**Kick-off: automatic ball launcher for dogs**

Pet shops keep asking us for something that plays fetch with a small dog while its owner is busy. We want a floor-standing launcher that the dog loads itself: it drops a ball in at the top, and the machine throws it and waits for the next.

**Use**
- It throws felt-covered rubber balls of 48 to 50 mm, 28 g, one at a time.
- The owner picks 3, 6 or 9 m; each throw lands within 2 m of that.
- It works in a living room with a 2.4 m ceiling and on a dry terrace. It must not start without a ball, even in bright sun.
- Balls come back wet. Water must stay away from the electrics.
- It must not wander about on a smooth floor.

**Supply**
- 9 V from C cells (IEC LR14: up to 26.2 mm across, 48.6 to 50 mm long) or from our 9 V adapter, which has a 5.5 x 2.5 mm barrel plug. Plugging in must cut the cells off.
- At most 25 W at work.
- A full set of cells put in back to front must do no damage.

**Limits**
- At most 270 mm wide, 290 mm long and 225 mm high, to suit our shelf carton.
- At most 1.8 kg with cells, so that a child can carry it.

**Business**
- 50,000 a year.
- Factory cost of 15 euros or less, without cells and adapter.
- We assemble it ourselves and answer for returns, so a repairer must be able to open and close it without breaking anything.

We have presses for sheet metal, plastics and rubber, a toolroom, a welding bay and a paint line. Regular suppliers bring us castings, extrusions, gears, springs, turned and sintered parts, cut foam, textiles, circuit boards, motors and standard hardware.

The designer's answer:

**1. What the longest throw asks**

Without air drag, 9 m at 35° takes √(9.81 × 9 / sin 70°) = 9.7 m/s. I allow 10.8 m/s for drag. The ball then carries ½ × 0.028 × 10.8² = 1.6 J.

The ceiling settles the angle. At 35° the ball rises 2.0 m above a mouth 137.5 mm up, so it peaks near 2.1 m. At 45° it would peak near 3 m.

**2. Two wheels throw the ball**

- *A cocked spring* needs a mean push of 1.6 J / 0.1 m = 16 N over a 100 mm stroke, plus a geared drive, a latch and three draw lengths. If the power fails, it can also stay cocked beside a dog's nose.
- *One wheel against a wall* rolls the ball out at half its surface speed. A 56 mm wheel would have to turn at 7,400 rpm, but the motor runs free at 7,100 rpm on 9 V.
- *Two wheels* set the distance by speed alone. At 6,000 rpm a 56 mm waist runs at 17.6 m/s, which leaves room for slip.

The waists stand 44 mm apart and squeeze the balls by 4 to 6 mm. The treads are hollow to fit the ball, and toothed.

**3. The wheels lie beside the barrel**

With one wheel above and one below, the upper one would stand where the ball comes down. Moving the throat back by about 30 mm would bring the length to 286 mm of the 290 allowed. Side by side, both fit under the shell, and one wheel unit, turned half round, serves both sides. That saves a set of moulds, which the cost aim asks for.

**4. Motor, shaft and bearing**

Each wheel sits straight on the shaft of a 385 can motor, with no gears or encoder.

- *Stored energy:* a tyre of about 18 g at 26 mm radius and a rim of 11 g at 23 mm give 1.8 × 10⁻⁵ kg m², or 3.5 J at 6,000 rpm. Two wheels hold over four times what the ball takes.
- *Torque:* the motor stalls at 37 mN m and 3 A, so the 0.7 A limit gives about 8 mN m. A wheel reaches speed in 1.8 × 10⁻⁵ × 628 / 0.008 = 1.4 s, or a little more near the top.
- *Bending:* the ball is gripped over about 35 mm, so 1.6 J means 46 N from two treads. At a friction of 0.7, each presses with 33 N. That is 15 mm from the motor's face and would put 33 × 15 / 1.19 = 415 MPa into the 2.3 mm shaft. So the hub's far end runs in a 686 ball bearing, held in a silicone sleeve. The sleeve gives, so the bending left in the shaft has yet to be worked out.

**5. The ball falls into the wheels**

The wheels need seconds to run up, so the ball must wait. It rests in the throat, then drops about 50 mm round a 125° bend and meets the tyres near the lowest point, still moving. A motor-driven pusher would need a third motor, with gears, and a slot in the barrel. Gravity and a gate do the job without them.

The 55 mm bore leaves 2.5 mm round the largest ball. A foam pad takes the landing.

**6. The gate does not lift the ball**

A steel lever holds the ball from behind and below. The ball's push runs through the lever's pivot, so its weight cannot open the gate. A solenoid swings the end out sideways.

The ball's 0.27 N, held at 45°, puts 0.39 N on the lever. At a friction of 0.5 that drags with 0.19 N at 26 mm, or 0.35 N at the plunger, 14.5 mm from the pivot. With 0.2 N of return spring the solenoid needs 0.55 N. It starts with 0.8 N at 6 V and 1.5 N at 9 V, and gains as it closes. The pulse lasts 0.12 s; once free, a ball clears the lever's end after a fall of 35 mm, in 0.085 s.

**7. Six cells, low and wide**

Nine volts means six cells. A block of six in the middle would take the place of the drain and the launch unit's legs. Two rows of three, 120 mm apart, leave the middle free and keep 0.4 kg near the floor.

Two shoulders, about 10 mm apart and 0.9 mm proud, let a 6.5 mm nub reach the plus contact but stop a cell's flat end. Between each two cells hangs a nylon ring, 0.5 mm thick, that keeps two flat ends apart. It is open toward the lid, so that a nub slides in, and a slot in the bay's roof lets it follow cells of any length. A MOSFET also blocks reversed supply. A sprung leaf takes up the 4.2 mm by which rows differ.

**8. Sensing, control and leads**

An infrared beam crosses the throat where the ball waits. It is flashed, and the dark reading is taken off, so that steady sunlight does not count. Two motors at 0.7 A and the solenoid at about 1.2 A make 2.6 A, or 23 W.

The adapter's socket opens the cells' minus lead. A rocker switch underneath cuts everything. Power leads are 22 AWG; signal leads and the solenoid's are 26 AWG. None crosses a moving joint. The panel's ribbon has 210 mm of slack, so the shell can lie behind the base while still plugged in.

**9. Where the water goes**

A 5 mm drain at the bend's lowest point runs through a pipe in the base to the floor. A gutter leads drips off the lever back into the bend. The main board stands 35.5 mm out from the channel's joint, on pillars.

**Making, at 50,000 a year**
- Shell, base, bowl, muzzle, strip, button, lids, channel halves, cups and covers: injection-moulded ABS, with draft and thin ribs. The channel is split along the ball's path, since no core draws out of a 125° bend.
- Wheel: PA6-GF30 core with a TPE tyre moulded over it; keys and a ridge lock the tyre.
- Feet in EPDM and bearing sleeves in silicone: pressed.
- Lever: stamped 304 stainless, tumbled so that no burr catches felt. Contacts: stamped 301 spring strip, nickel-plated. Cell rings: punched from 0.5 mm nylon sheet.
- Return spring: coiled stainless wire. Pad: die-cut foam. Boards: FR4.
- Bought: motors, bearings, solenoid, pins, switches, socket, lights, plugs, ties, inserts and 54 screws.

**Assembly and service**
1. Press bearing, sleeve and wheel into each cover. Screw the motor to its cup, press the wheel on its shaft and screw the cover down.
2. Lay pad, pin and lever in the left channel half and close it. Add solenoid, spring, wheel units and boards.
3. Screw the bowl into the shell and slide the rear strip in.
4. Fit inserts, switch, cell rings, contacts and inlet board to the base. Screw the launch unit on from below and plug in.
5. Lower the shell, drive its four screws, push in the six feet, four of which hide these screws, and snap the muzzle in.
6. Load the cells, screw their lids on and test three throws.

Repair runs backwards from step 5.

**Check against the brief**
- Balls of 48 to 50 mm: met; the bore is 55 mm, and the open lever's tip narrows it to about 53.5 mm. One at a time: met only if they are loaded singly.
- 3, 6 and 9 m within 2 m: to be tested. I expect only 7 to 8 m at the longest setting with a 48 mm ball or half-spent cells. If both together fall below 7 m, the motor needs a faster winding.
- 2.4 m ceiling: to be tested. A throw at 10.8 m/s peaks near 2.1 m, but one that lands 2 m long goes higher. It leaves at about 12 m/s, 6.9 m/s of it upward, and drag adds about 1 m/s² to gravity as it climbs: 6.9² / (2 × 10.8) + 0.14 = 2.3 m, close under the ceiling.
- No start without a ball: missed when a paw or dirt blocks the beam, which reads as a ball; a second sensor must tell them apart. In sun: to be tested.
- Water kept off the electrics: to be tested with soaked balls, above all where each motor's shaft enters its wheel cup; it may need a seal there.
- Staying put: missed by this sum. Recoil pushes the launcher back with 0.25 N s and down with 0.17 N s, and its weight adds 0.07 N s in the 6.5 ms of the push. On 1.16 kg, without cells, a friction of 0.6 leaves (0.25 − 0.6 × 0.24) / 1.16 = 0.09 m/s, about 1 mm of slip a throw, always backward, so it adds up. The feet must become suction cups that press the launcher down with another 0.25 / 0.6 − 0.24 = 0.18 N s, or 27 N during the push. Their size and stiffness have to be worked out, and their grip on a wet floor and in their wells has to be tested.
- Cells, adapter and cut-off: met. A 26.2 mm cell has 0.8 mm to spare across the bay and 0.15 mm in height, which the moulds must hold. The leaf still presses on the shortest row, 3 × 48.6 = 145.8 mm. The socket takes the 5.5 x 2.5 mm plug, which parts the cells' minus lead.
- 25 W at work: met, 23 W with both motors at their limit; they need less once the solenoid pulls. All three drives stalled at full duty would take about 7 A, but the controller holds each motor to 0.7 A.
- Cells back to front: met for a full set, as the shoulders hold each row's flat end off its plus contact. The shoulders alone would block a single cell turned round only at the plus end of its row. Elsewhere the others would charge it and it could burst, so a thin insulating ring, held loosely in the bay, parts each two neighbours: a nub reaches through it, but two flat ends, which a cell turned there brings face to face, cannot touch. At 0.5 mm thick it still lets a 1.5 mm nub reach a terminal sunk by 0.9 mm; loading the cells past it has to be tried.
- Size: met as drawn, 241 x 256 x 201 mm of 270 x 290 x 225; the flap and suction cups must fit in the rest.
- Mass: met by estimate, 1.56 kg of 1.8 as drawn; to be weighed with the missing parts.
- Opening for repair: met; screws, snaps and push-in feet hold the housing. A wheel is pressed on its shaft, so it is changed as a unit with its motor.
- 15 euros: not costed; parts, moulding and assembly have to be priced. The shared wheel unit, direct drive and gravity feed serve it.

Weak spots: a hand can reach the treads through the mouth, which has to pass a ball; only the current limit and the jam stop soften that. The mouth needs a sprung flap that opens only outward and gives a finger no edge to lift, since even at the motor's full 37 mN m a wheel takes 1.8 × 10⁻⁵ × 628 / 0.037 = 0.3 s to stop. A switch must keep the wheels from starting while the flap is open, and brake them if a hand opens it all the same; small fingers, stopping time and lost range have to be tested. The gate is a single blade, so a second ball stacked on the first goes with it. A second blade must hold that ball back, and the shut gate must keep fingers from reaching the tyres through the throat; the solenoid's pull has to be worked out anew.

The model below doesn't have the flap with its switch, the second blade, the second sensor or the suction cups yet. I release it only with all four; the longest setting can be tuned on samples.

design.py (build123d, millimetres) builds the pieces and their assembly, and ends with product, the parts list, where each made piece names the folder of its shop programs. Its other words: bodies: what moves as one, the first standing still; joins: how the copies of a body hold; joints: a tree, each at 0 in the pose drawn; after: joints that move first; holds_by: the pair that keeps a setting, or hand, or load; loose: taken away before the rest moves; flexible: thin and springy; stops: copies that meet at the end of a range; loops: pins that close a linkage; springs: their two ends; cables: drawn only; order: each copy with the way it comes from, and how far; show: about six seconds of the product at work; along: threaded on before the wire is fixed; in_place: wound, tied or threaded where it sits; yearly: how many are made in a year; spec: the ratings, loads, sizes and flows of such a product; turn: leaves its place by turning; drives: what moves each axis; tools: tool points with their payload. Part 1 of 3:

FILE: design.py
"""Automatic dog ball launcher, dry-cell version: a gate drops the ball round a bend between two driven wheels."""

import functools
import math

from build123d import *


def sin(degrees):
    return math.sin(math.radians(degrees))


def cos(degrees):
    return math.cos(math.radians(degrees))


def tan(degrees):
    return math.tan(math.radians(degrees))


SIDES = (1, -1)  # the launcher's left (+x) and right
ON_FLOOR = (Align.CENTER, Align.CENTER, Align.MIN)
HANGING = (Align.CENTER, Align.CENTER, Align.MAX)
DRAFT, RIB_DRAFT = 1, 0.5
WALL = 2  # of the inner mouldings
RIB, ROOT_R = 1.3, 0.6
PLAY = 0.2  # a side, between mouldings
RULE_R = 0.8  # corners of the die-cut pad
POWER_D, SIGNAL_D = 1.4, 1.1  # cores of 22 and 26 AWG

# Tapping screws ST2.9 and ST2.2, and their bosses
SCREW_D, SCREW_L, PILOT, CLEAR, BOSS_D = 2.9, 9.5, 2.3, 3.2, 6.2
SMALL_D, SMALL_L, SMALL_PILOT, SMALL_CLEAR, SMALL_BOSS = 2.2, 6.5, 1.75, 2.5, 4.8

# Skin: an egg in plan that draws in toward a sloping top, blended with an ellipsoid at each front corner
BODY_ROWS = [  # z, half width, front, rear, y of the widest place
    (16, 103, -128, 128, -1),
    (80, 100.5, -117, 125.5, 4),
    (145, 93, -96, 116, 10),
    (210, 75.5, -48, 87, 16),
]
BODY_FULLNESS = 2.2  # 2 would be an ellipse
LOBE_AT, LOBE_SIZE, LOBE_TURN = (53.5, -1, 9), (59.5, 114, 67.5), 18.5
LOBE_WEIGHT, LOBE_BLEND = 0.6, 0.11
SKIN_LEVELS = [*range(12, 92, 4), *range(92, 213, 8)]
SKIN_POINTS = 96
TOP_Z, TOP_SLOPE, TOP_EDGE_R = 189, 12.5, 6
TOP = Plane((0, 0, TOP_Z), x_dir=(1, 0, 0), z_dir=(0, sin(TOP_SLOPE), cos(TOP_SLOPE)))

# Shell
SHELL_WALL, LAP = 2.5, 1.25  # wall, and the depth of its half laps
SEAM, REVEAL, LIP_H = 16, 0.4, 2.5
RIM_WALL, LEDGE_DEEP = 3, 1.5
RIM_SEAM, RIM_OPENING = 5, 8  # the bowl's seam and its opening, inside the skin
SHELL_BOSS_Z, SHELL_HOLE = 28, 26
SHELL_BOSSES = [(71, -97), (101, 10)]  # each above a foot
TAB_TURNS, TAB_W, TAB_DROP, TAB_REACH, TAB_SCREW = (60, 135), 12, 26, 12, 7.5  # tabs that carry the bowl; turns from the rear

# Ball path: throat, bend and barrel
BALL_D, BALL_WALL, BALL_SEAM, BALL_SEAM_DEEP = 50, 4, 3, 0.4  # the seam between its two pieces of felt
LAUNCH = 35
MOUTH_Y, MOUTH_Z = -100, 137.5
BARREL = Plane((0, MOUTH_Y, MOUTH_Z), x_dir=(1, 0, 0), z_dir=(0, -cos(LAUNCH), sin(LAUNCH)))  # z out of the mouth
BORE_R = 27.5
TUBE_R = BORE_R + WALL
THROAT_Y, BEND_R = 27, 38
BEND_Y = THROAT_Y - BEND_R
BEND_END = (BEND_Y - BEND_R * sin(LAUNCH) - MOUTH_Y) / cos(LAUNCH)  # behind the mouth
BEND_Z = MOUTH_Z - BEND_END * sin(LAUNCH) + BEND_R * cos(LAUNCH)

# Bowl in the top
BOWL_FLOOR, SPIGOT_END = 146, 139
BOWL_ROWS = [(0, 0), (0.3, 0.14), (0.6, 0.38), (0.85, 0.7), (1, 1)]  # shares of the way out and up, from throat to rim
BOWL_INSET, BOWL_EDGE_R, THROAT_EDGE_R = 10.5, 2.5, 5

# Muzzle
FLANGE_R, FLANGE_PROUD, MUZZLE_HOLE_R = 47.5, 0.5, 41
MOUTH_R, MOUTH_EDGE_R, SLEEVE_END = 28.7, 2.2, 33
SLEEVE_WALL = 2.6
SLEEVE_R = MOUTH_R + SLEEVE_WALL - SLEEVE_END * tan(DRAFT)  # outside, at its end
SOCKET_L, THROAT_SOCKET_L, END_PLAY = 9, 3, 0.6
SOCKET_PLAY, SOCKET_LEAD, SPIGOT_LEAD = 0.7, 1.2, 0.8  # the channel stands on the base, but bowl and muzzle hang in the shell; the lead-ins find the throat from 2.7 off
CATCH_X, CATCH_TIP, CATCH_W, CATCH_T = 31.2, 17.5, 12, 1.3  # a tongue on each side of the barrel; its tip behind the mouth
BARB_AT, BARB_H, BARB_RAMP = 20.5, 1.2, 62  # the muzzle goes in with about 15 N and pulls out with 30 to 50 N
BARB_X = MOUTH_R + SLEEVE_WALL - BARB_AT * tan(DRAFT) - BARB_H
NOTCH_FROM, NOTCH_TO = CATCH_TIP - 0.3, BARB_AT + BARB_H / tan(BARB_RAMP)  # the ramp bears on the notch's edge

# Channel halves, parted along the ball's path
WEB_REAR, WEB_EAR, WEB_TOP, SOLE_Z = 71.5, 80, 137, 38
WEB = [(-95, 79), (-50, 44), (-20, SOLE_Z), (66, SOLE_Z), (66, 87), (WEB_REAR, 92), (WEB_REAR, 119), (WEB_EAR, 125), (WEB_EAR, WEB_TOP), (-20, WEB_TOP), (-52.5, 139.7)]  # y, z
WEB_SCREWS = [(-27, 131), (-82, 79), (-44, 52), (33, 56), (60, 83), (67, 132.5)]
WEB_PINS, PIN_D, WEB_BOSS_H = [(-63, 65), (61, 70)], 3, 8
MOTOR_KEYHOLE, EMITTER_KEYHOLE, KEYHOLE_D = (-1, SOLE_Z + 6), (-12, WEB_TOP - 6), 4.4  # they carry the leads of the right side through the web
DRAIN_D, SPOUT_END = 5, 28  # at the bend's lowest point; its spout hangs in a pipe on the base
GUTTER = [(48.5, 83), (35, 68), (22, 66.5), (14, 61.7), (36.5, 65), (60, 88.3), (74, 90.4)]  # y, z: leads what drips off the lever back into the bend, behind the pad
WINDOW_L, WINDOW_H = 52, 38
SOLE_T, LEG_END = 2.6, 26
SOLE = [(0, 5), (38, 6), (38, 19), (22, 60), (0, 61)]
LEGS = [(32, 12), (16, 54)]
SENSOR_Z, SENSOR_SCREWS = 135, 26  # an infrared beam crosses the throat between two small holes, and the waiting ball breaks it
BOARD_X, PILLAR_H, PILLAR_D = 35.5, 28.5, 8  # the boards stand off the halves, clear of drips
PAD_L, PAD_W, PAD_T, PAD_TURN = 24, 14, 2, 38  # where the falling ball lands

# Wheel units
WHEEL_AT, WHEEL_X = 78, 50  # behind the mouth; from the middle
WAIST_R, TYRE_H, TREAD_R, TYRE_SHOULDER = 28, 22, 26, 2  # the waists stand 44 apart and squeeze balls of 48 to 50 by 4 to 6
TEETH, TOOTH_H, TOOTH_LAND = 36, 1.3, 1
RIM_R, RIDGE_H, RIDGE_LAND, KEYS = 24, 0.8, 1.2, 6
HUB_D, HUB_BORE, KNURL_D = 7.6, 2.28, 2.5  # the shaft's knurl cuts into the bore; the hub is pressed on to a gauge
CRUSH_RIBS, CRUSH = 6, 0.2  # the journal's ribs are so much larger than the bearing's bore
PRESS_HOLE = 9  # in the cover: through it a press tube bears on the bearing's inner ring, and spares the balls and the sleeve
POD_R, POD_ROOM = 32.5, 12.5
POD_H, POD_CHORD = POD_ROOM + 2.5, WHEEL_X - TUBE_R - PLAY
EAR_R, EAR_TURN, EAR_SEAT = 37.5, 75, 3.2
LUG_X, LUG_Y, LUG_Z, LUG_W, LUG_T = 34, 24, 22.5, 9, 2.5
COVER_RIBS, COVER_RING_R, COVER_RIB_H = 12, 22, 3
BEARING_BORE, BEARING_D, BEARING_W, BEARING_Z = 6, 13, 5, 14  # ball bearing 686
DAMPER_D, DAMPER_LIP, DAMPER_LUGS, DAMPER_LUG_W, DAMPER_LUG_R = 17, 1.2, 3, 4, 10
RUBBER_GRIP, RUBBER_LEAD = 0.4, 0.7  # on the diameter, where rubber is pushed in or on; the lead-in
DAMPER_FOOT, DAMPER_TOP = BEARING_Z - DAMPER_LIP, BEARING_Z + BEARING_W + DAMPER_LIP
MOTOR_D, MOTOR_L, MOTOR_CAP, MOTOR_TABS, MOTOR_TAB_X = 27.7, 37.8, 5.5, 5, 9.1  # 385 can motor
MOTOR_SHAFT, MOTOR_SHAFT_L, MOTOR_BOSS, MOTOR_SCREWS = 2.3, 12, 10, 16  # two M2.5

# Gate. The ball waits at the sensor, between the throat's front wall and the end of a lever.
# Its push runs through the lever's pivot, so that neither its weight nor its fall opens the gate; the solenoid swings the end out sideways to that push.
BALL_Y = THROAT_Y - BORE_R + BALL_D / 2
BALL_Z = BEND_Z + math.sqrt(BEND_R**2 - (BALL_Y - BEND_Y) ** 2)
BALL_TURN = 90 + LAUNCH + math.degrees(math.asin((BALL_Z - BEND_Z) / BEND_R))  # from the gate round to the barrel
THROW = 280
LEVER_LEAN, LEVER_L, LEVER_W, LEVER_T, LEVER_TAIL = 45, 26, 9, 1.5, 20
TIP_ARC = 7  # degrees each way: the lever's end is an arc about its pivot, so it need not lift the ball to leave it
STROKE, SWING, LEVER_GAP = 10, 38, 2
PIVOT_Y, PIVOT_Z = BALL_Y + (BALL_D / 2 + LEVER_L) * sin(LEVER_LEAN), BALL_Z - (BALL_D / 2 + LEVER_L) * cos(LEVER_LEAN)
PIVOT_D, PIVOT_L, GATE_PIN_D, GATE_PIN_L = 3, 16, 2, 16
ARM = STROKE / 2 / tan(SWING / 2)  # from the pivot to the plunger's line
FRAME_L, FRAME_W, FRAME_H, FRAME_T, FRAME_SCREWS, FRAME_THREAD = 30, 16, 14, 1.2, 15, 3  # open-frame solenoid, two M3
PLUNGER_D, PLUNGER_AXIS, PLUNGER_EYE, PUSH_PIN = 5.5, 7.9, 6, 2
CLIP_OUT = 5  # the plunger's clip from the frame, pulled in
EYE_OUT = FRAME_L / 2 + CLIP_OUT + STROKE + PLUNGER_EYE / 2 + 0.3  # from the frame's middle to the plunger's cross hole, with the gate shut
# The solenoid is bought without its stiff spring. A long tension spring hangs on a peg over it and hooks round the pin in the plunger's fork:
# 0.02 N/mm, so 0.2 N with the gate shut, three times the plunger's weight, and 0.4 N with it open.
SPRING_D, SPRING_WIRE, SPRING_COILS, SPRING_FREE, SPRING_L = 5, 0.3, 34, 20, 30  # lengths from hook to hook
SPRING_FOOT = PIVOT_Z + (STROKE - GATE_PIN_D - SPRING_WIRE) / 2
SPRING_PEG_D, SPRING_PEG_L = 2.8, 15
LEADS_X, LEADS_L = (10.3, 12.3), 28  # where the coil's two leads end
SOLENOID_Y, SOLENOID_Z, SEAT_T = PIVOT_Y + ARM, PIVOT_Z + STROKE / 2 - EYE_OUT, 2.5
TIE_W, TIE_T, TIE_ROOM, MOTOR_TIE = 2.5, 1, 1.8, 27  # cable ties: room for the cores; behind the motor's face

# Base
UNDERSIDE = 3.5
BASE_WALL, SEAM_WALL = 2.2, 3
BASE_TOP = UNDERSIDE + BASE_WALL
BAND_ROWS = [(UNDERSIDE, 5.6), (6, 3.3), (10, 1.4), (SEAM, 0)]  # z, inside the skin
FOOT_D = 10
REAR_FOOT, FOOT_WELL, FOOT_STEM, LEG_WELL = (46, 92), 7, 4.5, 9
ROCKER_L, ROCKER_W, ROCKER_RIM, ROCKER_DEPTH, ROCKER_TILT = 21, 15, 2, 12.5, 10  # rocker switch 21 x 15, sunk in the underside
ROCKER_CUT_L, ROCKER_CUT_W, ROCKER_PANEL_MIN, ROCKER_PANEL_MAX = 19.2, 13, 0.8, 2.5
ROCKER_TAB_W, ROCKER_TAB_L, ROCKER_TABS = 4.8, 7.5, [(0, 0), (7, 0)]
ROCKER_Y, ROCKER_POCKET, ROCKER_CUT = 93, (27, 18.5, 3.5), (ROCKER_CUT_L + 0.2, ROCKER_CUT_W)
FLOOR_RIBS_Y, FLOOR_RIB_H = (-82, -43, -4, 33, 65), 4
PIPE_BORE, PIPE_TOP = DRAIN_D + 2 * WALL + 2, SPOUT_END + 3  # takes the channel's drain out through the floor
TIE_POST, TIE_POST_D, TIE_POST_TOP, PANEL_TIE_Z = (30, 92), 7, 32, 23  # holds the panel's lead behind the gate

# Cell bays in the underside: each takes three IEC LR14 (C) cells in line
CELL_D, CELL_L, CELL_NUB, CELLS = 26, 50, (6.5, 1.5), 3
BAY_X, BAY_Y, BAY_L, BAY_R, CELL_Z = 60, -2.5, 167, 13.5, 18.9
LID_L, LID_W, LID_T = BAY_L + 4, 31.6, BASE_WALL
LID_SCREW, LID_TAB_W = (21, 14), 12  # from the lid's middle
HEAD_WELL, HEAD_SUNK = 6, 2.4  # the screw's head lies flush
INSERT_D, INSERT_L, M3_CLEAR = 4, 6, 3.4  # the lids are opened often: M3 in heat-set brass
LID_RIB_X, LID_RIB_H = 7, 1.8
TONGUE_Y, TONGUE_W, TONGUE_OUT, TONGUE_T = 45, 12, 2.4, 1.5
NOTCH_AT, NOTCH_SIZE = (LID_W / 2 + 2.5, -6), (11, 14, LID_T + 1.6)  # from the lid's middle: a fingertip gets under its edge here
# Along a bay, from its middle toward its plus end, which is the rear of the left bay and the front of the right one:
PLUS_AT, PLUS_SCREW, CONTACT_SCREW = 81, 75.2, -81.5
MINUS_AT = PLUS_AT - CELLS * CELL_L
CELL_STOP, CELL_STOP_Z = MINUS_AT - 2, CELL_Z - 3  # two ribs beside the minus leaf stop the cells in a push or a knock, before the leaf takes a set; where their lead-in ends
SHOULDER_X, SHOULDER_PROUD, SHOULDER_LEAD = 5.7, 0.9, 30  # two ribs let only a cell's nub reach the plus contact
CELL_SPREAD = 1.4  # cells are 48.6 to 50 long
RING_R, RING_T, RING_GAP, RING_TOP = 12, 0.5, 9, 8  # a loose ring between each two cells keeps flat ends apart; a nub slides into its gap from the lid's side
RING_SLOT, RING_PRONG, RING_BARB, RING_SLIT = 6, 2.8, 0.8, 2.2  # the slot's width in the bay's roof, and the two prongs that snap into it
RING_SEAT = BAY_R + WALL - 0.49  # from the cells' axis up to the slot's upper edges, on which the barbs lie
MARK_L, MARK_W, MARK_DEEP, MARK_IN = 6, 1.4, 0.3, 13  # plus and minus, sunk in the roof over each cell
CONTACT_Z, CONTACT_W, CONTACT_T, CONTACT_R, FIN_END = 43, 8, 0.4, 2.4, 7
CONTACT_PRELOAD = 14.5  # degrees by which the longest cells push the minus leaf back: 5.7 mm and 8 N; the shortest (48.6) leave 1.5 mm and 2 N
CONTACT_BENDS, CONTACT_LEAF, CONTACT_TAIL = (73, 65), 22.7, 12  # the toe reaches into a terminal sunk by 0.9; the tail's tip stays behind the last cell's end
CONTACT_FOOT = MINUS_AT - CONTACT_SCREW - CONTACT_R - CONTACT_T - CONTACT_LEAF * cos(CONTACT_BENDS[0])
PLUS_FOOT, PLUS_BENDS, PLUS_LEG, PLUS_TAIL = PLUS_AT - PLUS_SCREW - CONTACT_R, (90, -25), 27.5, 3
CONTACT_HEEL, TAG_L, TAG_W, TAG_EYE = 4, 5, 4, 1.6
TAG_OUT, MINUS_TAG, PLUS_TAG = CONTACT_HEEL + TAG_L - TAG_W / 2, 180, 90  # from the screw to the tag's eye; degrees round from the leg

# Rear strip with the lights, the button and the power socket
REAR_LEAN = 2.1
REAR = Plane((0, BODY_ROWS[0][3], SEAM), x_dir=(-1, 0, 0), z_dir=(0, cos(REAR_LEAN), sin(REAR_LEAN)))  # y up, z outward
STRIP_W, STRIP_H, STRIP_NECK = 17, 62, 14
RAIL_FROM, RAIL_TO, RAIL_T, RAIL_REACH, TONGUE_BACK = 6, 50, 1.6, 2.2, 3.1
LIGHTS_Z, LIGHT_HOLE = [50 + 9 * k for k in range(3)], 3.2
BUTTON_Z, BUTTON_D, BUTTON_L = 40.5, 8.5, 4.3  # pressed, it lies flush, and the strip takes the finger's force
BUTTON_FLANGE, BUTTON_STUB, BUTTON_TRAVEL = 10, 0.3, 0.25  # the flange has 0.3 of play behind the strip
JACK_W, JACK_AXIS, JACK_L, JACK_Y = 9, 6.5, 14.5, 112.4  # barrel socket 5.5 x 2.5; y of its centre terminal
JACK_FRONT, JACK_SLEEVE, JACK_SIDE = 13.7, 6, (4.7, 3)
TACT_W, TACT_H, TACT_LEGS = 6, 4.3, (6.5, 4.5)  # tactile switch 6 x 6 x 4.3
LAMP_LEGS, LAMP_STANDOFF = 2.54, 2.3  # 3 mm lamps

# Boards, each in its own plane with the parts on top
BOARD_T, BOARD_R = 1.6, 2
JST = {  # pitch, length beyond the outer pins, width, height, height with the plug, pin, hole in the board
    "PH": (2, 3.9, 4.5, 6, 8, 0.5, 0.8),
    "XH": (2.5, 4.9, 5.75, 7, 9.8, 0.7, 1),
    "VH": (3.96, 3.9, 6.8, 10.9, 16.5, 1.4, 1.7),
}
CONNECTORS = {  # series, ways, ways in use, header, amps. No lead reaches a wrong socket that it fits, save the two motors', which may change places
    "Two-pin": ("XH", 2, (1, 2), "B2B-XH-A", 3),
    "Three-pin": ("XH", 3, (1, 2, 3), "B3B-XH-A", 3),
    "Four-pin": ("XH", 4, (1, 2, 3, 4), "B4B-XH-A", 3),
    "Five-pin": ("XH", 5, (1, 2, 3, 4, 5), "B5B-XH-A", 3),
    "Beam": ("PH", 2, (1, 2), "B2B-PH-K", 2),
    "Battery": ("VH", 2, (1, 2), "B2P-VH", 10),
    "Supply": ("VH", 3, (1, 3), "B2P3-VH", 10),
}
WAFER_H, LATCH_H = 3.2, 9.4  # of a VH header
MAIN_SIZE, MAIN_Y, MAIN_Z = (64, 56), 34.5, 82
MAIN_SCREWS = [(x, y) for x in (-28, 28) for y in (-24, 24)]
MAIN_PLUGS = {  # connector, x, y, turn
    "power": ("Supply", -15.3, 23.2, 0), "gate": ("Three-pin", -2.5, 22, 0), "sensor": ("Four-pin", -27, 8, 90), "panel": ("Five-pin", 12, 22, 0),
    "left motor": ("Two-pin", 27, -12, -90), "right motor": ("Two-pin", -27, -12, -90)}
PANEL_Y, PANEL_SIZE, PANEL_Z = 118.5, (22, 49), 53
PANEL_SCREWS = [(0, z - PANEL_Z) for z in (32, 73.5)]
PANEL_PLUG = ("Five-pin", 6.5, 3, 90)
SENSOR_SIZE, SENSOR_DROP = (34, 18), 4  # the emitter's board is the same
SENSOR_PLUG = ("Beam", 0, -4.5, 0)
INLET_OUTLINE = [(-27, 8.5), (-27, -6), (-8, -11.7), (8, -11.7), (27, -6), (27, 8.5)]  # about the socket's centre terminal
INLET_SCREWS = [(-22.5, 3), (22.5, 3)]
INLET_PLUGS = {"cells": ("Battery", -12, 2.5, 0), "out": ("Supply", 13.3, 2.5, 0)}


@functools.cache
def body_row(z):
    """The egg's sizes at z, on one cubic through the rows."""
    weights = [math.prod((z - b[0]) / (a[0] - b[0]) for b in BODY_ROWS if b is not a) for a in BODY_ROWS]
    return [sum(w * row[k] for w, row in zip(weights, BODY_ROWS)) for k in range(1, 5)]


def beyond_skin(x, y, z):
    """Zero on the skin and negative inside it."""
    half, front, rear, widest = body_row(z)
    reach = widest - front if y < widest else rear - widest
    egg = (abs(x / half) ** BODY_FULLNESS + abs((y - widest) / reach) ** BODY_FULLNESS) ** (1 / BODY_FULLNESS) - 1
    dx, dy, dz = abs(x) - LOBE_AT[0], y - LOBE_AT[1], z - LOBE_AT[2]
    spot = dx * cos(LOBE_TURN) + dy * sin(LOBE_TURN), dy * cos(LOBE_TURN) - dx * sin(LOBE_TURN), dz
    lobe = LOBE_WEIGHT * (math.hypot(*(p / size for p, size in zip(spot, LOBE_SIZE))) - 1)
    return min(egg, lobe) - max(LOBE_BLEND - abs(egg - lobe), 0) ** 3 / (6 * LOBE_BLEND**2)


def under_skin(inset, z, turn, slope=0):
    """The point that lies inset under the skin, turn degrees round from the rear, in the plane through z that falls rearward by slope."""
    r, step = 80, 0.01
    for _ in range(14):
        x, y, up = r * sin(turn), THROAT_Y + r * cos(turn), z - (THROAT_Y + r * cos(turn)) * tan(slope)
        here = beyond_skin(x, y, up)
        rise = math.hypot(*(beyond_skin(*near) - here for near in ((x + step, y, up), (x, y + step, up), (x, y, up + step)))) / step
        r -= here / rise + inset
    return Vector(x, y, up)


def outline(inset, z, slope=0, count=SKIN_POINTS):
    """Points all round the skin; they stand closer together at the front."""
    turns = [360 * k / count for k in range(count // 2 + 1)]
    half = [under_skin(inset, z, turn + 14 * sin(turn), slope) for turn in turns]
    return half + [Vector(-p.X, p.Y, p.Z) for p in half[-2:0:-1]]


def lofted(sections):
    """A smooth solid through closed splines."""
    return Solid.make_loft([Wire([Edge.make_spline(points, periodic=True, parameters=list(range(len(points) + 1)))]) for points in sections])


@functools.cache
def skin(inset):
    return lofted([outline(inset, z) for z in SKIN_LEVELS])


def band(rows):
    """A body on the seam's outline, through rows of z and inset."""
    return lofted([[Vector(p.X, p.Y, z) for p in outline(inset, SEAM)] for z, inset in rows])


def rim_plug(inset, below, above):
    """An upright body on the top's outline, between two heights over the top."""
    return lofted([[p + (0, 0, up) for p in outline(inset, TOP_Z, TOP_SLOPE, 32)] for up in (-below, above)])


def peg(at, way, d, long, draft=0.0):
    """A round boss or pin that starts at a point with the diameter d and widens along its way by the draft."""
    plane = Plane(at, z_dir=way)
    return Solid.make_cone(d / 2, d / 2 + long * tan(draft), long, plane) if draft else Solid.make_cylinder(d / 2, long, plane)


def pilot(at, way, deep, d=PILOT):
    """The drafted hole in which a tapping screw forms its thread."""
    return peg(at, way, d + 0.1, deep, -RIB_DRAFT)


def slab(plane, wide, high, long, draft=0.0, radius=0):
    """A rectangular body that stands on a plane and narrows by the draft."""
    with BuildPart() as body:
        with BuildSketch(plane):
            RectangleRounded(wide, high, radius) if radius else Rectangle(wide, high)
        extrude(amount=long, taper=draft)
    return body.part


def flats_at(part, axis, at):
    """A part's flat faces that stand square to an axis at that place."""
    return part.faces().filter_by(axis).filter_by_position(axis, at - 0.01, at + 0.01)


def both(places):
    """Places on the left, then their mirror images."""
    return [(side * x, y) for side in SIDES for x, y in places]


def level(x, y, z):
    return Plane((x, y, z), x_dir=(1, 0, 0), z_dir=(0, 0, 1))


def sideways(x, y, z, side=1):
    """A plane square to x whose own x runs along y."""
    return Plane((x, y, z), x_dir=(0, 1, 0), z_dir=(side, 0, 0))


def in_barrel(behind, up=0, x=0):
    return BARREL.from_local_coords((x, up, -behind))


def arch(plane, wide, high, deep):
    """A round-topped slot that runs from below a plane's origin up to high, and deep along the plane's normal."""
    with BuildPart() as body:
        with BuildSketch(plane):
            with Locations((0, (high - wide) / 2)):
                SlotOverall(high + wide, wide, rotation=90)
        extrude(amount=deep)
    return body.part


def bowl_tabs():
    """A plane on top of each tab's foot, under the opening's edge, with x pointing inward."""
    planes = []
    for turn in (side * turn for side in SIDES for turn in TAB_TURNS):
        before, edge, after = (under_skin(RIM_OPENING, TOP_Z, turn + more, TOP_SLOPE) for more in (-2, 0, 2))
        planes.append(Plane(edge - (0, 0, TAB_DROP), x_dir=(after.Y - before.Y, before.X - after.X, 0), z_dir=(0, 0, 1)))
    return planes


def tab_finger(plane):
    """The room over a tab's foot."""
    return slab(plane.shift_origin(plane.from_local_coords((TAB_REACH / 2, 0, 0))), TAB_REACH, TAB_W + 2 * WALL * tan(DRAFT), TAB_DROP + 5, -DRAFT)


def strip_slot():
    return arch(REAR.offset(-6), STRIP_NECK + 2 * PLAY, STRIP_H - 1.5 + PLAY, 8)


def make_shell():
    with BuildPart() as room:
        add(skin(SHELL_WALL))
        split(bisect_by=TOP.offset(-RIM_WALL), keep=Keep.BOTTOM)
        for at in [(x, y, SHELL_BOSS_Z) for x, y in both(SHELL_BOSSES)]:  # bosses, hollow up to the wall
            add(peg(at, (0, 0, 1), BOSS_D, 90, RIB_DRAFT) - pilot(at, (0, 0, 1), SHELL_HOLE), mode=Mode.SUBTRACT)
        add(slab(REAR.offset(-TONGUE_BACK).shift_origin(REAR.from_local_coords((0, 50, -TONGUE_BACK))), 24, 130, 3, -15), mode=Mode.SUBTRACT)  # flat land for the strip's rails
    with BuildPart() as rebate:
        add(skin(LAP))
        split(bisect_by=Plane.XY.offset(SEAM + LIP_H), keep=Keep.BOTTOM)
    with BuildPart() as flange_seat:
        add(peg(in_barrel(-20), -BARREL.z_dir, 2 * (FLANGE_R + PLAY), 55))
        add(skin(LAP), mode=Mode.SUBTRACT)
    with BuildPart() as tabs:
        for plane in bowl_tabs():
            foot = plane.shift_origin(plane.from_local_coords(((TAB_REACH - WALL) / 2, 0, 0))).offset(-WALL)
            add(slab(foot, TAB_REACH + WALL - 2 * WALL * tan(DRAFT), TAB_W, TAB_DROP + 5, -DRAFT))
        split(bisect_by=TOP.offset(-RIM_WALL + 0.5), keep=Keep.BOTTOM)
    with BuildPart() as shell:
        add(skin(0))
        split(bisect_by=TOP, keep=Keep.BOTTOM)
        fillet(shell.faces().filter_by(GeomType.PLANE).sort_by(Axis.Z)[-1].edges(), TOP_EDGE_R)
        split(bisect_by=Plane.XY.offset(SEAM + REVEAL))
        add(flange_seat.part, mode=Mode.SUBTRACT)
        add(rebate.part, mode=Mode.SUBTRACT)
        add(room.part, mode=Mode.SUBTRACT)
        add(peg(in_barrel(35), BARREL.z_dir, 2 * MUZZLE_HOLE_R, 50, 5), mode=Mode.SUBTRACT)
        add(rim_plug(RIM_SEAM, LEDGE_DEEP, 1), mode=Mode.SUBTRACT)  # ledge for the bowl
        add(rim_plug(RIM_OPENING, 2 * RIM_WALL, 1), mode=Mode.SUBTRACT)
        add(tabs.part)
        add([tab_finger(plane) for plane in bowl_tabs()], mode=Mode.SUBTRACT)
        holes = [peg(plane.from_local_coords((TAB_SCREW, 0, 1)), (0, 0, -1), CLEAR, 2 * WALL) for plane in bowl_tabs()]
        add([*holes, strip_slot()], mode=Mode.SUBTRACT)
        add(arch(REAR.offset(-LAP), STRIP_W + 2 * PLAY, STRIP_H + PLAY, 3), mode=Mode.SUBTRACT)  # seat for the strip's face
    return shell.part


def dish(under):
    """The bowl's hollow, or the body that lies so far under it."""
    rim = outline(BOWL_INSET - under, TOP_Z, TOP_SLOPE, 32)
    toward = [Vector(p.X, p.Y - THROAT_Y).normalized() for p in rim]
    throat = [Vector(0, THROAT_Y, BOWL_FLOOR - under) + way * (BORE_R - 2 + under / 2) for way in toward]
    sections = [[Vector(a.X + (b.X - a.X) * out, a.Y + (b.Y - a.Y) * out, a.Z + (b.Z - a.Z) * up) for a, b in zip(throat, rim)] for out, up in BOWL_ROWS]
    return lofted([*sections, [p + (0, 0, 3) for p in outline(BOWL_INSET - under - 1.3, TOP_Z, TOP_SLOPE, 32)]])


def make_bowl():
    spigot = (0, THROAT_Y, SPIGOT_END)
    with BuildPart() as bowl:
        add(dish(WALL + PLAY))
        add(rim_plug(RIM_SEAM + PLAY, LEDGE_DEEP, 1))
        split(bisect_by=TOP, keep=Keep.BOTTOM)
        add(peg(spigot, (0, 0, 1), 2 * TUBE_R, 12, DRAFT))
        chamfer(bowl.faces().sort_by(Axis.Z)[0].edges(), SPIGOT_LEAD)
        feet = [plane.from_local_coords((TAB_SCREW, 0, 0)) for plane in bowl_tabs()]
        add([peg(at, (0, 0, 1), BOSS_D - 0.4, TAB_DROP - 5, RIB_DRAFT) - pilot(at, (0, 0, 1), TAB_DROP) for at in feet])  # bosses, hollow up to the wall
        add(dish(0), mode=Mode.SUBTRACT)
        add(peg(spigot, (0, 0, 1), 2 * BORE_R, 15, DRAFT), mode=Mode.SUBTRACT)
        hollow = bowl.faces().filter_by(GeomType.BSPLINE).sort_by_distance((0, THROAT_Y, BOWL_FLOOR + 10))[0]
        fillet([e for e in hollow.edges() if e.bounding_box().max.Z < BOWL_FLOOR + 5], THROAT_EDGE_R)
        top = bowl.faces().filter_by(GeomType.PLANE).sort_by(Axis.Z)[-1]
        fillet(top.inner_wires()[0].edges(), BOWL_EDGE_R)
    return bowl.part


def make_muzzle():
    """Built about the barrel's axis, z out of the mouth."""
    here = BARREL.location.inverse()
    with BuildPart() as behind:
        Cylinder(FLANGE_R + 5, 2 * SLEEVE_END + 20)
        add(skin(LAP).moved(here), mode=Mode.INTERSECT)
        add(peg((0, 0, -SLEEVE_END), (0, 0, 1), 2 * SLEEVE_R, 60, DRAFT), mode=Mode.SUBTRACT)
    with BuildPart() as muzzle:
        Cylinder(FLANGE_R, 2 * SLEEVE_END)
        add(skin(-FLANGE_PROUD).moved(here), mode=Mode.INTERSECT)
        add(peg((0, 0, -SLEEVE_END), (0, 0, 1), 2 * (SLEEVE_R - SLEEVE_WALL), 60, DRAFT), mode=Mode.SUBTRACT)
        face = muzzle.faces().filter_by(GeomType.BSPLINE).sort_by(SortBy.AREA)[-1]
        fillet(face.inner_wires()[0].edges(), MOUTH_EDGE_R)
        add(behind.part, mode=Mode.SUBTRACT)
        back = muzzle.faces().filter_by(GeomType.BSPLINE).sort_by_distance((0, FLANGE_R - 5, -SLEEVE_END / 2))[0]
        fillet(back.inner_wires()[0].edges(), ROOT_R)
        chamfer(muzzle.faces().sort_by(Axis.Z)[0].outer_wire().edges(), 0.6)
        with Locations(*[(side * (BARB_X - PLAY + WALL), 0, -(NOTCH_FROM + NOTCH_TO) / 2) for side in SIDES]):  # notches for the barrel's barbs
            Box(2 * WALL, SLEEVE_R, NOTCH_TO - NOTCH_FROM, mode=Mode.SUBTRACT)
    return muzzle.part


def make_strip():
    with BuildPart() as strip:
        add(arch(REAR.offset(-LAP), STRIP_W, STRIP_H, 3))
        add(arch(REAR.offset(-SHELL_WALL), STRIP_NECK, STRIP_H - 1.5, 2))
        add(skin(0), mode=Mode.INTERSECT)
        split(bisect_by=Plane.XY.offset(SEAM + PLAY))
        with BuildSketch(Plane(REAR.from_local_coords((0, RAIL_FROM, 0)), x_dir=(1, 0, 0), z_dir=REAR.y_dir)):  # rails that grip the slot's edges
            edge, back = STRIP_NECK / 2, -TONGUE_BACK - PLAY
            Polygon((edge - RAIL_T, -WALL), (edge - RAIL_T, back - RAIL_T), (edge + RAIL_REACH, back - RAIL_T), (edge + RAIL_REACH, back), (edge, back), (edge, -WALL), align=None)
            mirror(about=Plane.YZ)
        extrude(amount=RAIL_TO - RAIL_FROM)
        posts = [(0, PANEL_Y, PANEL_Z + up) for _, up in PANEL_SCREWS]
        add([peg(at, (0, 1, 0), SMALL_BOSS, REAR.origin.Y - PANEL_Y - LAP - (at[2] - SEAM) * tan(REAR_LEAN), RIB_DRAFT) for at in posts])
        add([pilot(at, (0, 1, 0), 5.8, SMALL_PILOT) for at in posts], mode=Mode.SUBTRACT)
        add([peg((0, PANEL_Y, z), (0, 1, 0), LIGHT_HOLE, 12) for z in LIGHTS_Z], mode=Mode.SUBTRACT)
        add(peg((0, PANEL_Y, BUTTON_Z), (0, 1, 0), BUTTON_D + 2 * PLAY, 12), mode=Mode.SUBTRACT)
        add(arch(Plane((0, PANEL_Y + 5, SEAM), x_dir=(-1, 0, 0), z_dir=(0, 1, 0)), JACK_W - 2 * PLAY, JACK_AXIS + JACK_W / 2, 6), mode=Mode.SUBTRACT)
        add(slab(REAR.offset(-LAP).reverse(), JACK_W + 2 * PLAY, 2 * (JACK_AXIS + JACK_W / 2 + 2 * PLAY), WALL), mode=Mode.SUBTRACT)  # recess for the socket's front
    return strip.part


def make_button():
    """z outward, from the face that meets the tactile switch."""
    with BuildPart() as button:
        add(peg((0, 0, BUTTON_STUB + BUTTON_L), (0, 0, -1), BUTTON_D - 0.15, BUTTON_L, DRAFT))
        fillet(button.faces().sort_by(Axis.Z)[-1].edges(), 1)
        add(peg((0, 0, BUTTON_STUB), (0, 0, 1), BUTTON_FLANGE, 1))
        add(peg((0, 0, BUTTON_STUB), (0, 0, 1), BUTTON_D - 2.6, 3, -DRAFT), mode=Mode.SUBTRACT)
        add(peg((0, 0, 0), (0, 0, 1), 2.6, 4, DRAFT))
    return button.part


def in_bay(side, along, z, aside=0):
    """A level plane in a cell bay, so far from its middle toward its plus end; y points that way."""
    return Plane((side * BAY_X + aside, BAY_Y + side * along, z), x_dir=(side, 0, 0), z_dir=(0, 0, 1))


def end_fin(side, face, low, aside=0):
    """A rib on a bay's end wall, from the roof down to low; its edge stands at face."""
    top = CELL_Z + BAY_R
    return slab(in_bay(side, math.copysign(BAY_L / 2, face), top, aside).reverse(), RIB + 0.3, BAY_L - 2 * abs(face), top - low, RIB_DRAFT)


def bay_fins(side):
    """The plus contact's two shoulders and the cells' two stops at the minus leaf, each with a lead-in, and the plus contact's back."""
    with BuildPart() as fins:
        add([end_fin(side, PLUS_AT - SHOULDER_PROUD, FIN_END, aside) for aside in (-SHOULDER_X, SHOULDER_X)])
        split(bisect_by=Plane(in_bay(side, BAY_L / 2 - 0.8, FIN_END).origin, z_dir=(0, side * cos(SHOULDER_LEAD), sin(SHOULDER_LEAD))))
        with BuildPart():
            add([end_fin(side, CELL_STOP, FIN_END, aside) for aside in (-SHOULDER_X, SHOULDER_X)])
            split(bisect_by=Plane(in_bay(side, CELL_STOP, CELL_STOP_Z).origin, z_dir=(0, -side * cos(SHOULDER_LEAD), sin(SHOULDER_LEAD))))
        add(end_fin(side, PLUS_AT + CONTACT_T, CONTACT_Z - CONTACT_R - PLUS_LEG + 1))
    return fins.part


def polarity_marks(side):
    with BuildPart() as marks:
        with BuildSketch(in_bay(side, MINUS_AT, CELL_Z + BAY_R + MARK_DEEP)):
            with Locations(*[(0, k * CELL_L + along) for k in range(CELLS) for along in (MARK_IN, CELL_L - MARK_IN)]):
                Rectangle(MARK_W, MARK_L)
            with Locations(*[(0, (k + 1) * CELL_L - MARK_IN) for k in range(CELLS)]):
                Rectangle(MARK_L, MARK_W)
        extrude(amount=-WALL)
    return marks.part


def bay(side, grow):
    """A cell bay's room, or that room grown by a wall."""
    with BuildPart() as body:
        with BuildSketch(Plane.XZ.offset(-BAY_Y)):
            with BuildLine():
                r, x, low = BAY_R + grow, side * BAY_X, UNDERSIDE + LID_T - 0.5 * (not grow)
                foot = r + (CELL_Z - low) * tan(DRAFT)
                Polyline((x - r, CELL_Z), (x - foot, low), (x + foot, low), (x + r, CELL_Z))
                ThreePointArc((x + r, CELL_Z), (x, CELL_Z + r - 0.2), (x - r, CELL_Z))
            make_face()
        extrude(amount=BAY_L, both=True)
        add(slab(level(side * BAY_X, BAY_Y, UNDERSIDE), 50, BAY_L + 2 * grow, 40, DRAFT), mode=Mode.INTERSECT)
        if not grow:
            add(bay_fins(side), mode=Mode.SUBTRACT)
            add(polarity_marks(side))
    return body.part


def lid_sketch(grow):
    """A cell lid's outline about its middle, with the screw tab at +x."""
    with BuildSketch() as sketch:
        RectangleRounded(LID_W + 2 * grow, LID_L + 2 * grow, 1 + grow)
        with Locations((LID_SCREW[0] - 5, LID_SCREW[1])):
            SlotCenterToCenter(10, LID_TAB_W + 2 * grow)
    return sketch.sketch


def lid_seat(side, grow, deep):
    """The recess for a lid, or the rim over it."""
    with BuildPart() as body:
        with BuildSketch(level(BAY_X, BAY_Y, UNDERSIDE)):
            add(lid_sketch(grow))
        extrude(amount=deep)
        if side < 0:
            mirror(about=Plane.YZ, mode=Mode.REPLACE)
    return body.part


def finger_notch(side, grow):
    """The hollow beside a lid's outer edge, or the hood over it."""
    wide, long, deep = NOTCH_SIZE
    return slab(level(side * (BAY_X + NOTCH_AT[0]), BAY_Y + NOTCH_AT[1], UNDERSIDE), wide + 2 * grow, long + 2 * grow, deep + grow, 3, 2 + grow)


LID_SCREWS = both([(BAY_X + LID_SCREW[0], BAY_Y + LID_SCREW[1])])
MINUS_PLACES, PLUS_PLACES = ([in_bay(side, along, CONTACT_Z).location * Rot(0, 0, 90) for side in SIDES] for along in (CONTACT_SCREW, PLUS_SCREW))
CONTACTS = [(place.position.X, place.position.Y) for place in MINUS_PLACES + PLUS_PLACES]
INLET_POSTS = [(-x, JACK_Y - y, SEAM - BOARD_T) for x, y in INLET_SCREWS]
WELLS = [(x, y, FOOT_WELL, SHELL_BOSS_Z) for x, y in both(SHELL_BOSSES)] + [(x, y, LEG_WELL, LEG_END) for x, y in both(LEGS)]  # x, y, bore, top


def base_pockets():
    """All that opens toward the underside."""
    up, pockets = (0, 0, 1), []
    for side in SIDES:
        pockets += [bay(side, 0), lid_seat(side, PLAY, LID_T), finger_notch(side, 0)]
    for x, y, bore, top in WELLS:
        pockets += [peg((x, y, top - WALL), (0, 0, -1), bore - 0.3, top - WALL - UNDERSIDE, RIB_DRAFT), peg((x, y, top - WALL), up, CLEAR, WALL)]
    pockets += [peg((x, y, UNDERSIDE), up, FOOT_WELL, FOOT_STEM + 0.5, -RIB_DRAFT) for x, y in both([REAR_FOOT])]
    for x, y in LID_SCREWS:
        pockets += [peg((x, y, UNDERSIDE + LID_T), up, HEAD_WELL + 4.4, HEAD_SUNK, -3), pilot((x, y, UNDERSIDE + LID_T + HEAD_SUNK), up, INSERT_L + 1.5, INSERT_D - 0.1)]
    pockets += [slab(level(0, ROCKER_Y, UNDERSIDE), *ROCKER_POCKET, 3, 1), slab(level(0, ROCKER_Y, UNDERSIDE + ROCKER_POCKET[2]), *ROCKER_CUT, WALL)]
    return pockets + [peg((0, BEND_Y, UNDERSIDE), up, DRAIN_D, BASE_WALL)]


def tongue_slots():
    return [slab(level(side * (BAY_X - LID_W / 2), BAY_Y + end * TONGUE_Y, BASE_TOP), 7, TONGUE_W + 1, TONGUE_T + 0.7) for side in SIDES for end in SIDES]


def make_base():
    up, down = (0, 0, 1), (0, 0, -1)
    with BuildPart() as inside:  # what stands on the floor
        for side in SIDES:
            add([bay(side, WALL), lid_seat(side, PLAY + WALL, LID_T + WALL), finger_notch(side, WALL)])
        add([peg((x, y, top), down, bore + 3.4, top - UNDERSIDE, RIB_DRAFT) for x, y, bore, top in WELLS])
        add([peg((x, y, LEG_END), up, BOSS_D + 3.4, 1.5, -DRAFT) for x, y in both(LEGS)])
        add([peg((x, y, UNDERSIDE), up, FOOT_WELL + 3.6, FOOT_STEM + 2.3, -DRAFT) for x, y in both([REAR_FOOT])])
        for x, y in LID_SCREWS:
            add([peg((x, y, UNDERSIDE), up, HEAD_WELL + 8, LID_T + HEAD_SUNK + WALL, -DRAFT), peg((x, y, UNDERSIDE + HEAD_SUNK), up, 2 * INSERT_D + 0.4, INSERT_L + 5.5, -DRAFT)])
        add([peg((x, y, CONTACT_Z), down, BOSS_D - 0.4, CONTACT_Z - CELL_Z - BAY_R, RIB_DRAFT) for x, y in CONTACTS])  # on the bays' roofs
        for x, y, z in INLET_POSTS:  # each with a rib against the push of the adapter's plug
            add([peg((x, y, z), down, SMALL_BOSS, z - UNDERSIDE, DRAFT), slab(level(x, y, UNDERSIDE), RIB + 0.2, 11, z - UNDERSIDE - 2, RIB_DRAFT)])
        add(slab(level(0, ROCKER_Y, UNDERSIDE), *(size + 2 * WALL for size in ROCKER_POCKET[:2]), ROCKER_POCKET[2] + WALL, 3, 3))
        add([slab(level(0, y, UNDERSIDE), 2 * (BAY_X - BAY_R), RIB + 0.2, BASE_WALL + FLOOR_RIB_H, RIB_DRAFT) for y in FLOOR_RIBS_Y])
        add([peg((0, BEND_Y, PIPE_TOP), down, PIPE_BORE + 3, PIPE_TOP - UNDERSIDE, RIB_DRAFT), peg((*TIE_POST, TIE_POST_TOP), down, TIE_POST_D, TIE_POST_TOP - UNDERSIDE, RIB_DRAFT)])
    with BuildPart() as room:
        add(band([(BASE_TOP, 6.6), (7.5, 5), (11, 3.7), (SEAM, SEAM_WALL), (SEAM + 2 * LIP_H, SEAM_WALL - 0.2)]))
    with BuildPart() as lip:
        add(lofted([outline(LAP + PLAY, z) for z in (SEAM, SEAM + LIP_H)]))
        add(slab(level(0, REAR.origin.Y, SEAM), 27, 20, 2 * LIP_H), mode=Mode.SUBTRACT)  # gap at the strip
    with BuildPart() as base:
        add(band(BAND_ROWS))
        add(lip.part)
        add(room.part, mode=Mode.SUBTRACT)
        with BuildPart(mode=Mode.ADD):
            add(inside.part)
            split(bisect_by=Plane.XY.offset(UNDERSIDE + 1))
        fillet(flats_at(base, Axis.Z, BASE_TOP).edges().filter_by(GeomType.BSPLINE, reverse=True), ROOT_R)
        add(base_pockets(), mode=Mode.SUBTRACT)
        add(tongue_slots(), mode=Mode.SUBTRACT)
        holes = [peg((x, y, LEG_END), up, BOSS_D + 2 * PLAY, 1.5, 15) for x, y in both(LEGS)]
        holes += [pilot((x, y, CONTACT_Z), down, SCREW_L + 0.3) for x, y in CONTACTS]
        holes += [pilot(at, down, at[2] - BASE_TOP, SMALL_PILOT) for at in INLET_POSTS]
        holes += [peg((0, BEND_Y, PIPE_TOP), down, PIPE_BORE, PIPE_TOP - BASE_TOP, -RIB_DRAFT), peg((0, BEND_Y, PIPE_TOP), down, PIPE_BORE + 1.4, 0.8, -45)]
        holes += [pilot((*TIE_POST, TIE_POST_TOP), down, TIE_POST_TOP - BASE_TOP, TIE_POST_D - 2.6)]
        for start, end in ((CONTACT_SCREW + BOSS_D / 2 + 0.1, MINUS_AT + 3), (PLUS_SCREW + BOSS_D / 2 + 0.1, PLUS_AT + CONTACT_T)):  # each contact hangs through its bay's roof
            holes += [slab(in_bay(side, (start + end) / 2, CELL_Z + 9), CONTACT_W + 4 * PLAY, end - start, 8) for side in SIDES]
        for k in range(1, CELLS):  # each ring's slot lets it follow the shortest and the longest cells
            start, end = PLUS_AT - k * CELL_L - CELL_NUB[1] - PLAY, PLUS_AT - k * (CELL_L - CELL_SPREAD) + PLAY
            holes += [slab(in_bay(side, (start + end) / 2, CELL_Z + 9), RING_SLOT, end - start, 8) for side in SIDES]
        add(holes, mode=Mode.SUBTRACT)
    return base.part


def make_lid(side):
    """About its middle, the outer face on z = 0."""
    with BuildPart() as lid:
        with BuildSketch():
            add(lid_sketch(0))
        extrude(amount=LID_T)
        add(peg((*LID_SCREW, LID_T), (0, 0, 1), HEAD_WELL + 3.6, HEAD_SUNK, -3))
        add([peg((*LID_SCREW, 0), (0, 0, 1), HEAD_WELL, HEAD_SUNK, -DRAFT), peg((*LID_SCREW, HEAD_SUNK), (0, 0, 1), M3_CLEAR, LID_T)], mode=Mode.SUBTRACT)
        add([slab(level(x, 0, LID_T), RIB, CELLS * CELL_L - 10, LID_RIB_H, DRAFT) for x in (-LID_RIB_X, LID_RIB_X)])  # the cells lie on these
        fillet([edge for root in flats_at(lid, Axis.Z, LID_T)[0].inner_wires() for edge in root.edges()], ROOT_R)
        with BuildSketch(Plane.XZ.offset(TONGUE_Y), Plane.XZ.offset(-TONGUE_Y)):
            edge, under = -LID_W / 2, BASE_WALL + PLAY
            Polygon((edge + 2, LID_T), (edge + 2, under + TONGUE_T), (edge - TONGUE_OUT, under + TONGUE_T), (edge - TONGUE_OUT, under + 0.4), (edge - 1, under), (edge, under), (edge, LID_T), align=None)
        extrude(amount=TONGUE_W / 2, both=True)
        if side < 0:
            mirror(about=Plane.YZ, mode=Mode.REPLACE)
    return lid.part


def make_left_lid():
    return make_lid(1)


def make_right_lid():
    return make_lid(-1)


def make_foot():
    """The floor is z = 0; two barbed rings hold the hollow stem in its well."""
    stem, crest, step = FOOT_WELL / 2 - PLAY / 2, (FOOT_WELL + RUBBER_GRIP + 0.1) / 2, FOOT_STEM / 9
    with BuildPart() as foot:
        with BuildSketch(Plane.XZ):
            rings = [(r, UNDERSIDE + k * step) for k, r in ((0, stem), (1, stem), (2, crest), (3, crest), (5, stem), (6, crest), (7, crest), (9, stem - PLAY))]
            Polygon((0, 0), (FOOT_D / 2, 0), (FOOT_D / 2, UNDERSIDE), *rings, (0, UNDERSIDE + FOOT_STEM), align=None)
        revolve(axis=Axis.Z)
        fillet(foot.faces().sort_by(Axis.Z)[0].edges(), 1)
        add(peg((0, 0, UNDERSIDE), (0, 0, 1), 3.4, FOOT_STEM, DRAFT), mode=Mode.SUBTRACT)
    return foot.part


def bent_contact(foot, bends, leg, tail, tag_turn):
    """Its foot lies on z = 0 round the screw; at +x it bends down into a leg, and again into a tail. A solder tag stands out from the foot."""
    first, second = bends[0], sum(bends)
    middle = CONTACT_R + CONTACT_T / 2
    before, after = (middle * tan(abs(bend) / 2) for bend in bends)
    knee = Vector(foot + before, CONTACT_T / 2)
    toe = knee + Vector(cos(first), -sin(first)) * (before + leg + after)
    with BuildPart() as contact:
        with BuildSketch(Plane.XZ):
            with BuildLine():
                FilletPolyline((-CONTACT_HEEL, CONTACT_T / 2), knee, toe, toe + Vector(cos(second), -sin(second)) * (after + tail), radius=middle)
            trace(line_width=CONTACT_T)
        extrude(amount=CONTACT_W / 2, both=True)
        with BuildSketch():
            with PolarLocations(CONTACT_HEEL, 1, start_angle=tag_turn):
                Rectangle(2 * TAG_L, TAG_W)
        extrude(amount=CONTACT_T)
        add([peg((0, 0, 0), (0, 0, 1), CLEAR, CONTACT_T), peg((TAG_OUT * cos(tag_turn), TAG_OUT * sin(tag_turn), 0), (0, 0, 1), TAG_EYE, CONTACT_T)], mode=Mode.SUBTRACT)
    return contact.part


def make_contact():
    """The minus leaf, which presses the row of cells together."""
    return bent_contact(CONTACT_FOOT, CONTACT_BENDS, CONTACT_LEAF, CONTACT_TAIL, MINUS_TAG)


def make_plus_contact():
    """It stands still against a rib; its tag points aside, clear of the motor."""
    return bent_contact(PLUS_FOOT, PLUS_BENDS, PLUS_LEG, PLUS_TAIL, PLUS_TAG)


def duct(r, barrel_end, throat_end):
    """A round body along the ball's path. Each end is a profile of (radius, length from the bend)."""
    throat = Plane((0, THROAT_Y, BEND_Z), x_dir=(0, 1, 0), z_dir=(1, 0, 0))
    barrel = Plane(in_barrel(BEND_END), x_dir=-BARREL.y_dir, z_dir=(-1, 0, 0))
    with BuildPart() as body:
        with BuildSketch(level(0, THROAT_Y, BEND_Z)):
            Circle(r)
        revolve(axis=Axis((0, BEND_Y, BEND_Z), (-1, 0, 0)), revolution_arc=90 + LAUNCH)
        for plane, profile in ((throat, throat_end), (barrel, barrel_end)):
            with BuildSketch(plane):
                Polygon((0, 0), (r, 0), *profile, (0, profile[-1][1]), align=None)
            revolve(axis=Axis(plane.origin, plane.y_dir))
    return body.part


def socket_profiles(r, end, long):
    """Outside and inside of a socket of radius r for a tube that ends so far from the bend; no face is square to the axis, for draft."""
    floor = end - END_PLAY
    outside = [(TUBE_R, floor - 3.4), (r + WALL, floor - 0.4), (r + WALL, end + long - 0.4), (r, end + long), (r - 1, end + long)]
    inside = [(BORE_R, floor - 0.7), (r, floor), (r, end + long - SOCKET_LEAD), (r + SOCKET_LEAD, end + long + 0.1), (r + SOCKET_LEAD, end + long + 1)]
    return outside, inside


BARREL_SOCKET = socket_profiles(SLEEVE_R + SOCKET_L * tan(DRAFT) + SOCKET_PLAY, BEND_END - SLEEVE_END, SOCKET_L)
THROAT_SOCKET = socket_profiles(TUBE_R + SOCKET_PLAY, SPIGOT_END - BEND_Z, THROAT_SOCKET_L)
PAD = Plane((0, BEND_Y, BEND_Z), x_dir=(1, 0, 0), z_dir=(0, cos(PAD_TURN), -sin(PAD_TURN))).offset(math.sqrt((BEND_R + BORE_R) ** 2 - (PAD_L / 2) ** 2))  # z into the wall

def lug_bosses():
    """For each screw of a wheel unit: its y and z, and the x at which its hole ends over the bore."""
    places = []
    for along in (-LUG_Y, LUG_Y):
        for up in (-LUG_Z, LUG_Z):
            at = in_barrel(WHEEL_AT + along, up)
            off = abs(up) if WHEEL_AT + along < BEND_END else abs(math.hypot(at.Y - BEND_Y, at.Z - BEND_Z) - BEND_R)
            places.append((at.Y, at.Z, math.sqrt(BORE_R**2 - (off - PILOT / 2) ** 2) + 1.5))
    return places


def beside_barrel(side, x, start, end, wide):
    """A block that runs along x from the joint, between two places behind the mouth."""
    return slab(Plane(in_barrel((start + end) / 2), x_dir=BARREL.z_dir, z_dir=(side, 0, 0)), end - start, wide, x)


def catch(side):
    """A tongue beside the muzzle's sleeve. Its barb has a lead-in, and a ramp by which it lets go."""
    root = SLEEVE_END + 1
    barb = [(CATCH_X, CATCH_TIP), (BARB_X, BARB_AT - 0.6), (BARB_X, BARB_AT), (CATCH_X, BARB_AT + (CATCH_X - BARB_X) / tan(BARB_RAMP))]
    profile = [(BORE_R + 1, root + 8), (CATCH_X + CATCH_T, root), (CATCH_X + CATCH_T, CATCH_TIP), *barb, (CATCH_X, root), (BORE_R + 1, root + 1)]
    with BuildPart() as tongue:
        with BuildSketch(Plane(BARREL.origin, x_dir=(side, 0, 0), z_dir=side * BARREL.y_dir)):
            Polygon(*profile, align=None)
        extrude(amount=CATCH_W / 2, both=True)
    return tongue.part


def on_lever(turn, out, aside=0):
    """A point in the lever's plane, so far out from the pivot along an arm and so far to the left of it."""
    return out * cos(turn) - aside * sin(turn), out * sin(turn) + aside * cos(turn)


STRUT, TAIL = 90 + LEVER_LEAN, SWING / 2  # the lever's two arms with the gate shut, in degrees up from the rear
MAIN_POSTS = [(MAIN_Y + y, MAIN_Z - x) for x, y in MAIN_SCREWS]  # y, z
PILLARS = [(y, z) for y, z in MAIN_POSTS if math.hypot(y - BEND_Y, z - BEND_Z) > BEND_R + TUBE_R]  # the fourth post stands on the tube


def lever_room(side):
    """Half of the gap in which the lever swings; its front edge is the shut gate's stop, and its floor falls to the gutter."""
    stop = [on_lever(STRUT, out, LEVER_W / 2) for out in (LEVER_L + 4, -2)]
    with BuildPart() as room:
        with BuildSketch(sideways(0, PIVOT_Y, PIVOT_Z)):
            Polygon(*stop, *[(y - PIVOT_Y, z - PIVOT_Z) for y, z in GUTTER], (13, 10.5), (4.8, 8), (2.3, LEVER_L + 1.5), (-8, LEVER_L + 1.5), align=None)
        extrude(amount=side * LEVER_GAP / 2)
    return room.part


def channel_rooms(side):
    """All that opens toward the joint between the halves."""
    out = (side, 0, 0)
    pad = Plane(PAD.origin + PAD.z_dir * (PAD_T - 3), x_dir=PAD.y_dir, z_dir=out)
    rooms = [duct(BORE_R, BARREL_SOCKET[1], THROAT_SOCKET[1]), slab(pad, PAD_L + 0.6, 6, PAD_W / 2 + PLAY, RIB_DRAFT)]
    rooms += [lever_room(side), pilot((0, PIVOT_Y, PIVOT_Z), out, PIVOT_L / 2 + PLAY, PIVOT_D + PLAY), peg((0, BEND_Y, SPOUT_END - 1), (0, 0, 1), DRAIN_D, BEND_Z - BEND_R - SPOUT_END)]
    if side > 0:
        rooms += [peg((0, y, z), out, PILLAR_D - 2.6, PILLAR_H - WALL, -DRAFT) for y, z in PILLARS]
        rooms += [pilot((0, y, z), out, WALL + WEB_BOSS_H) for y, z in WEB_SCREWS]
    return rooms
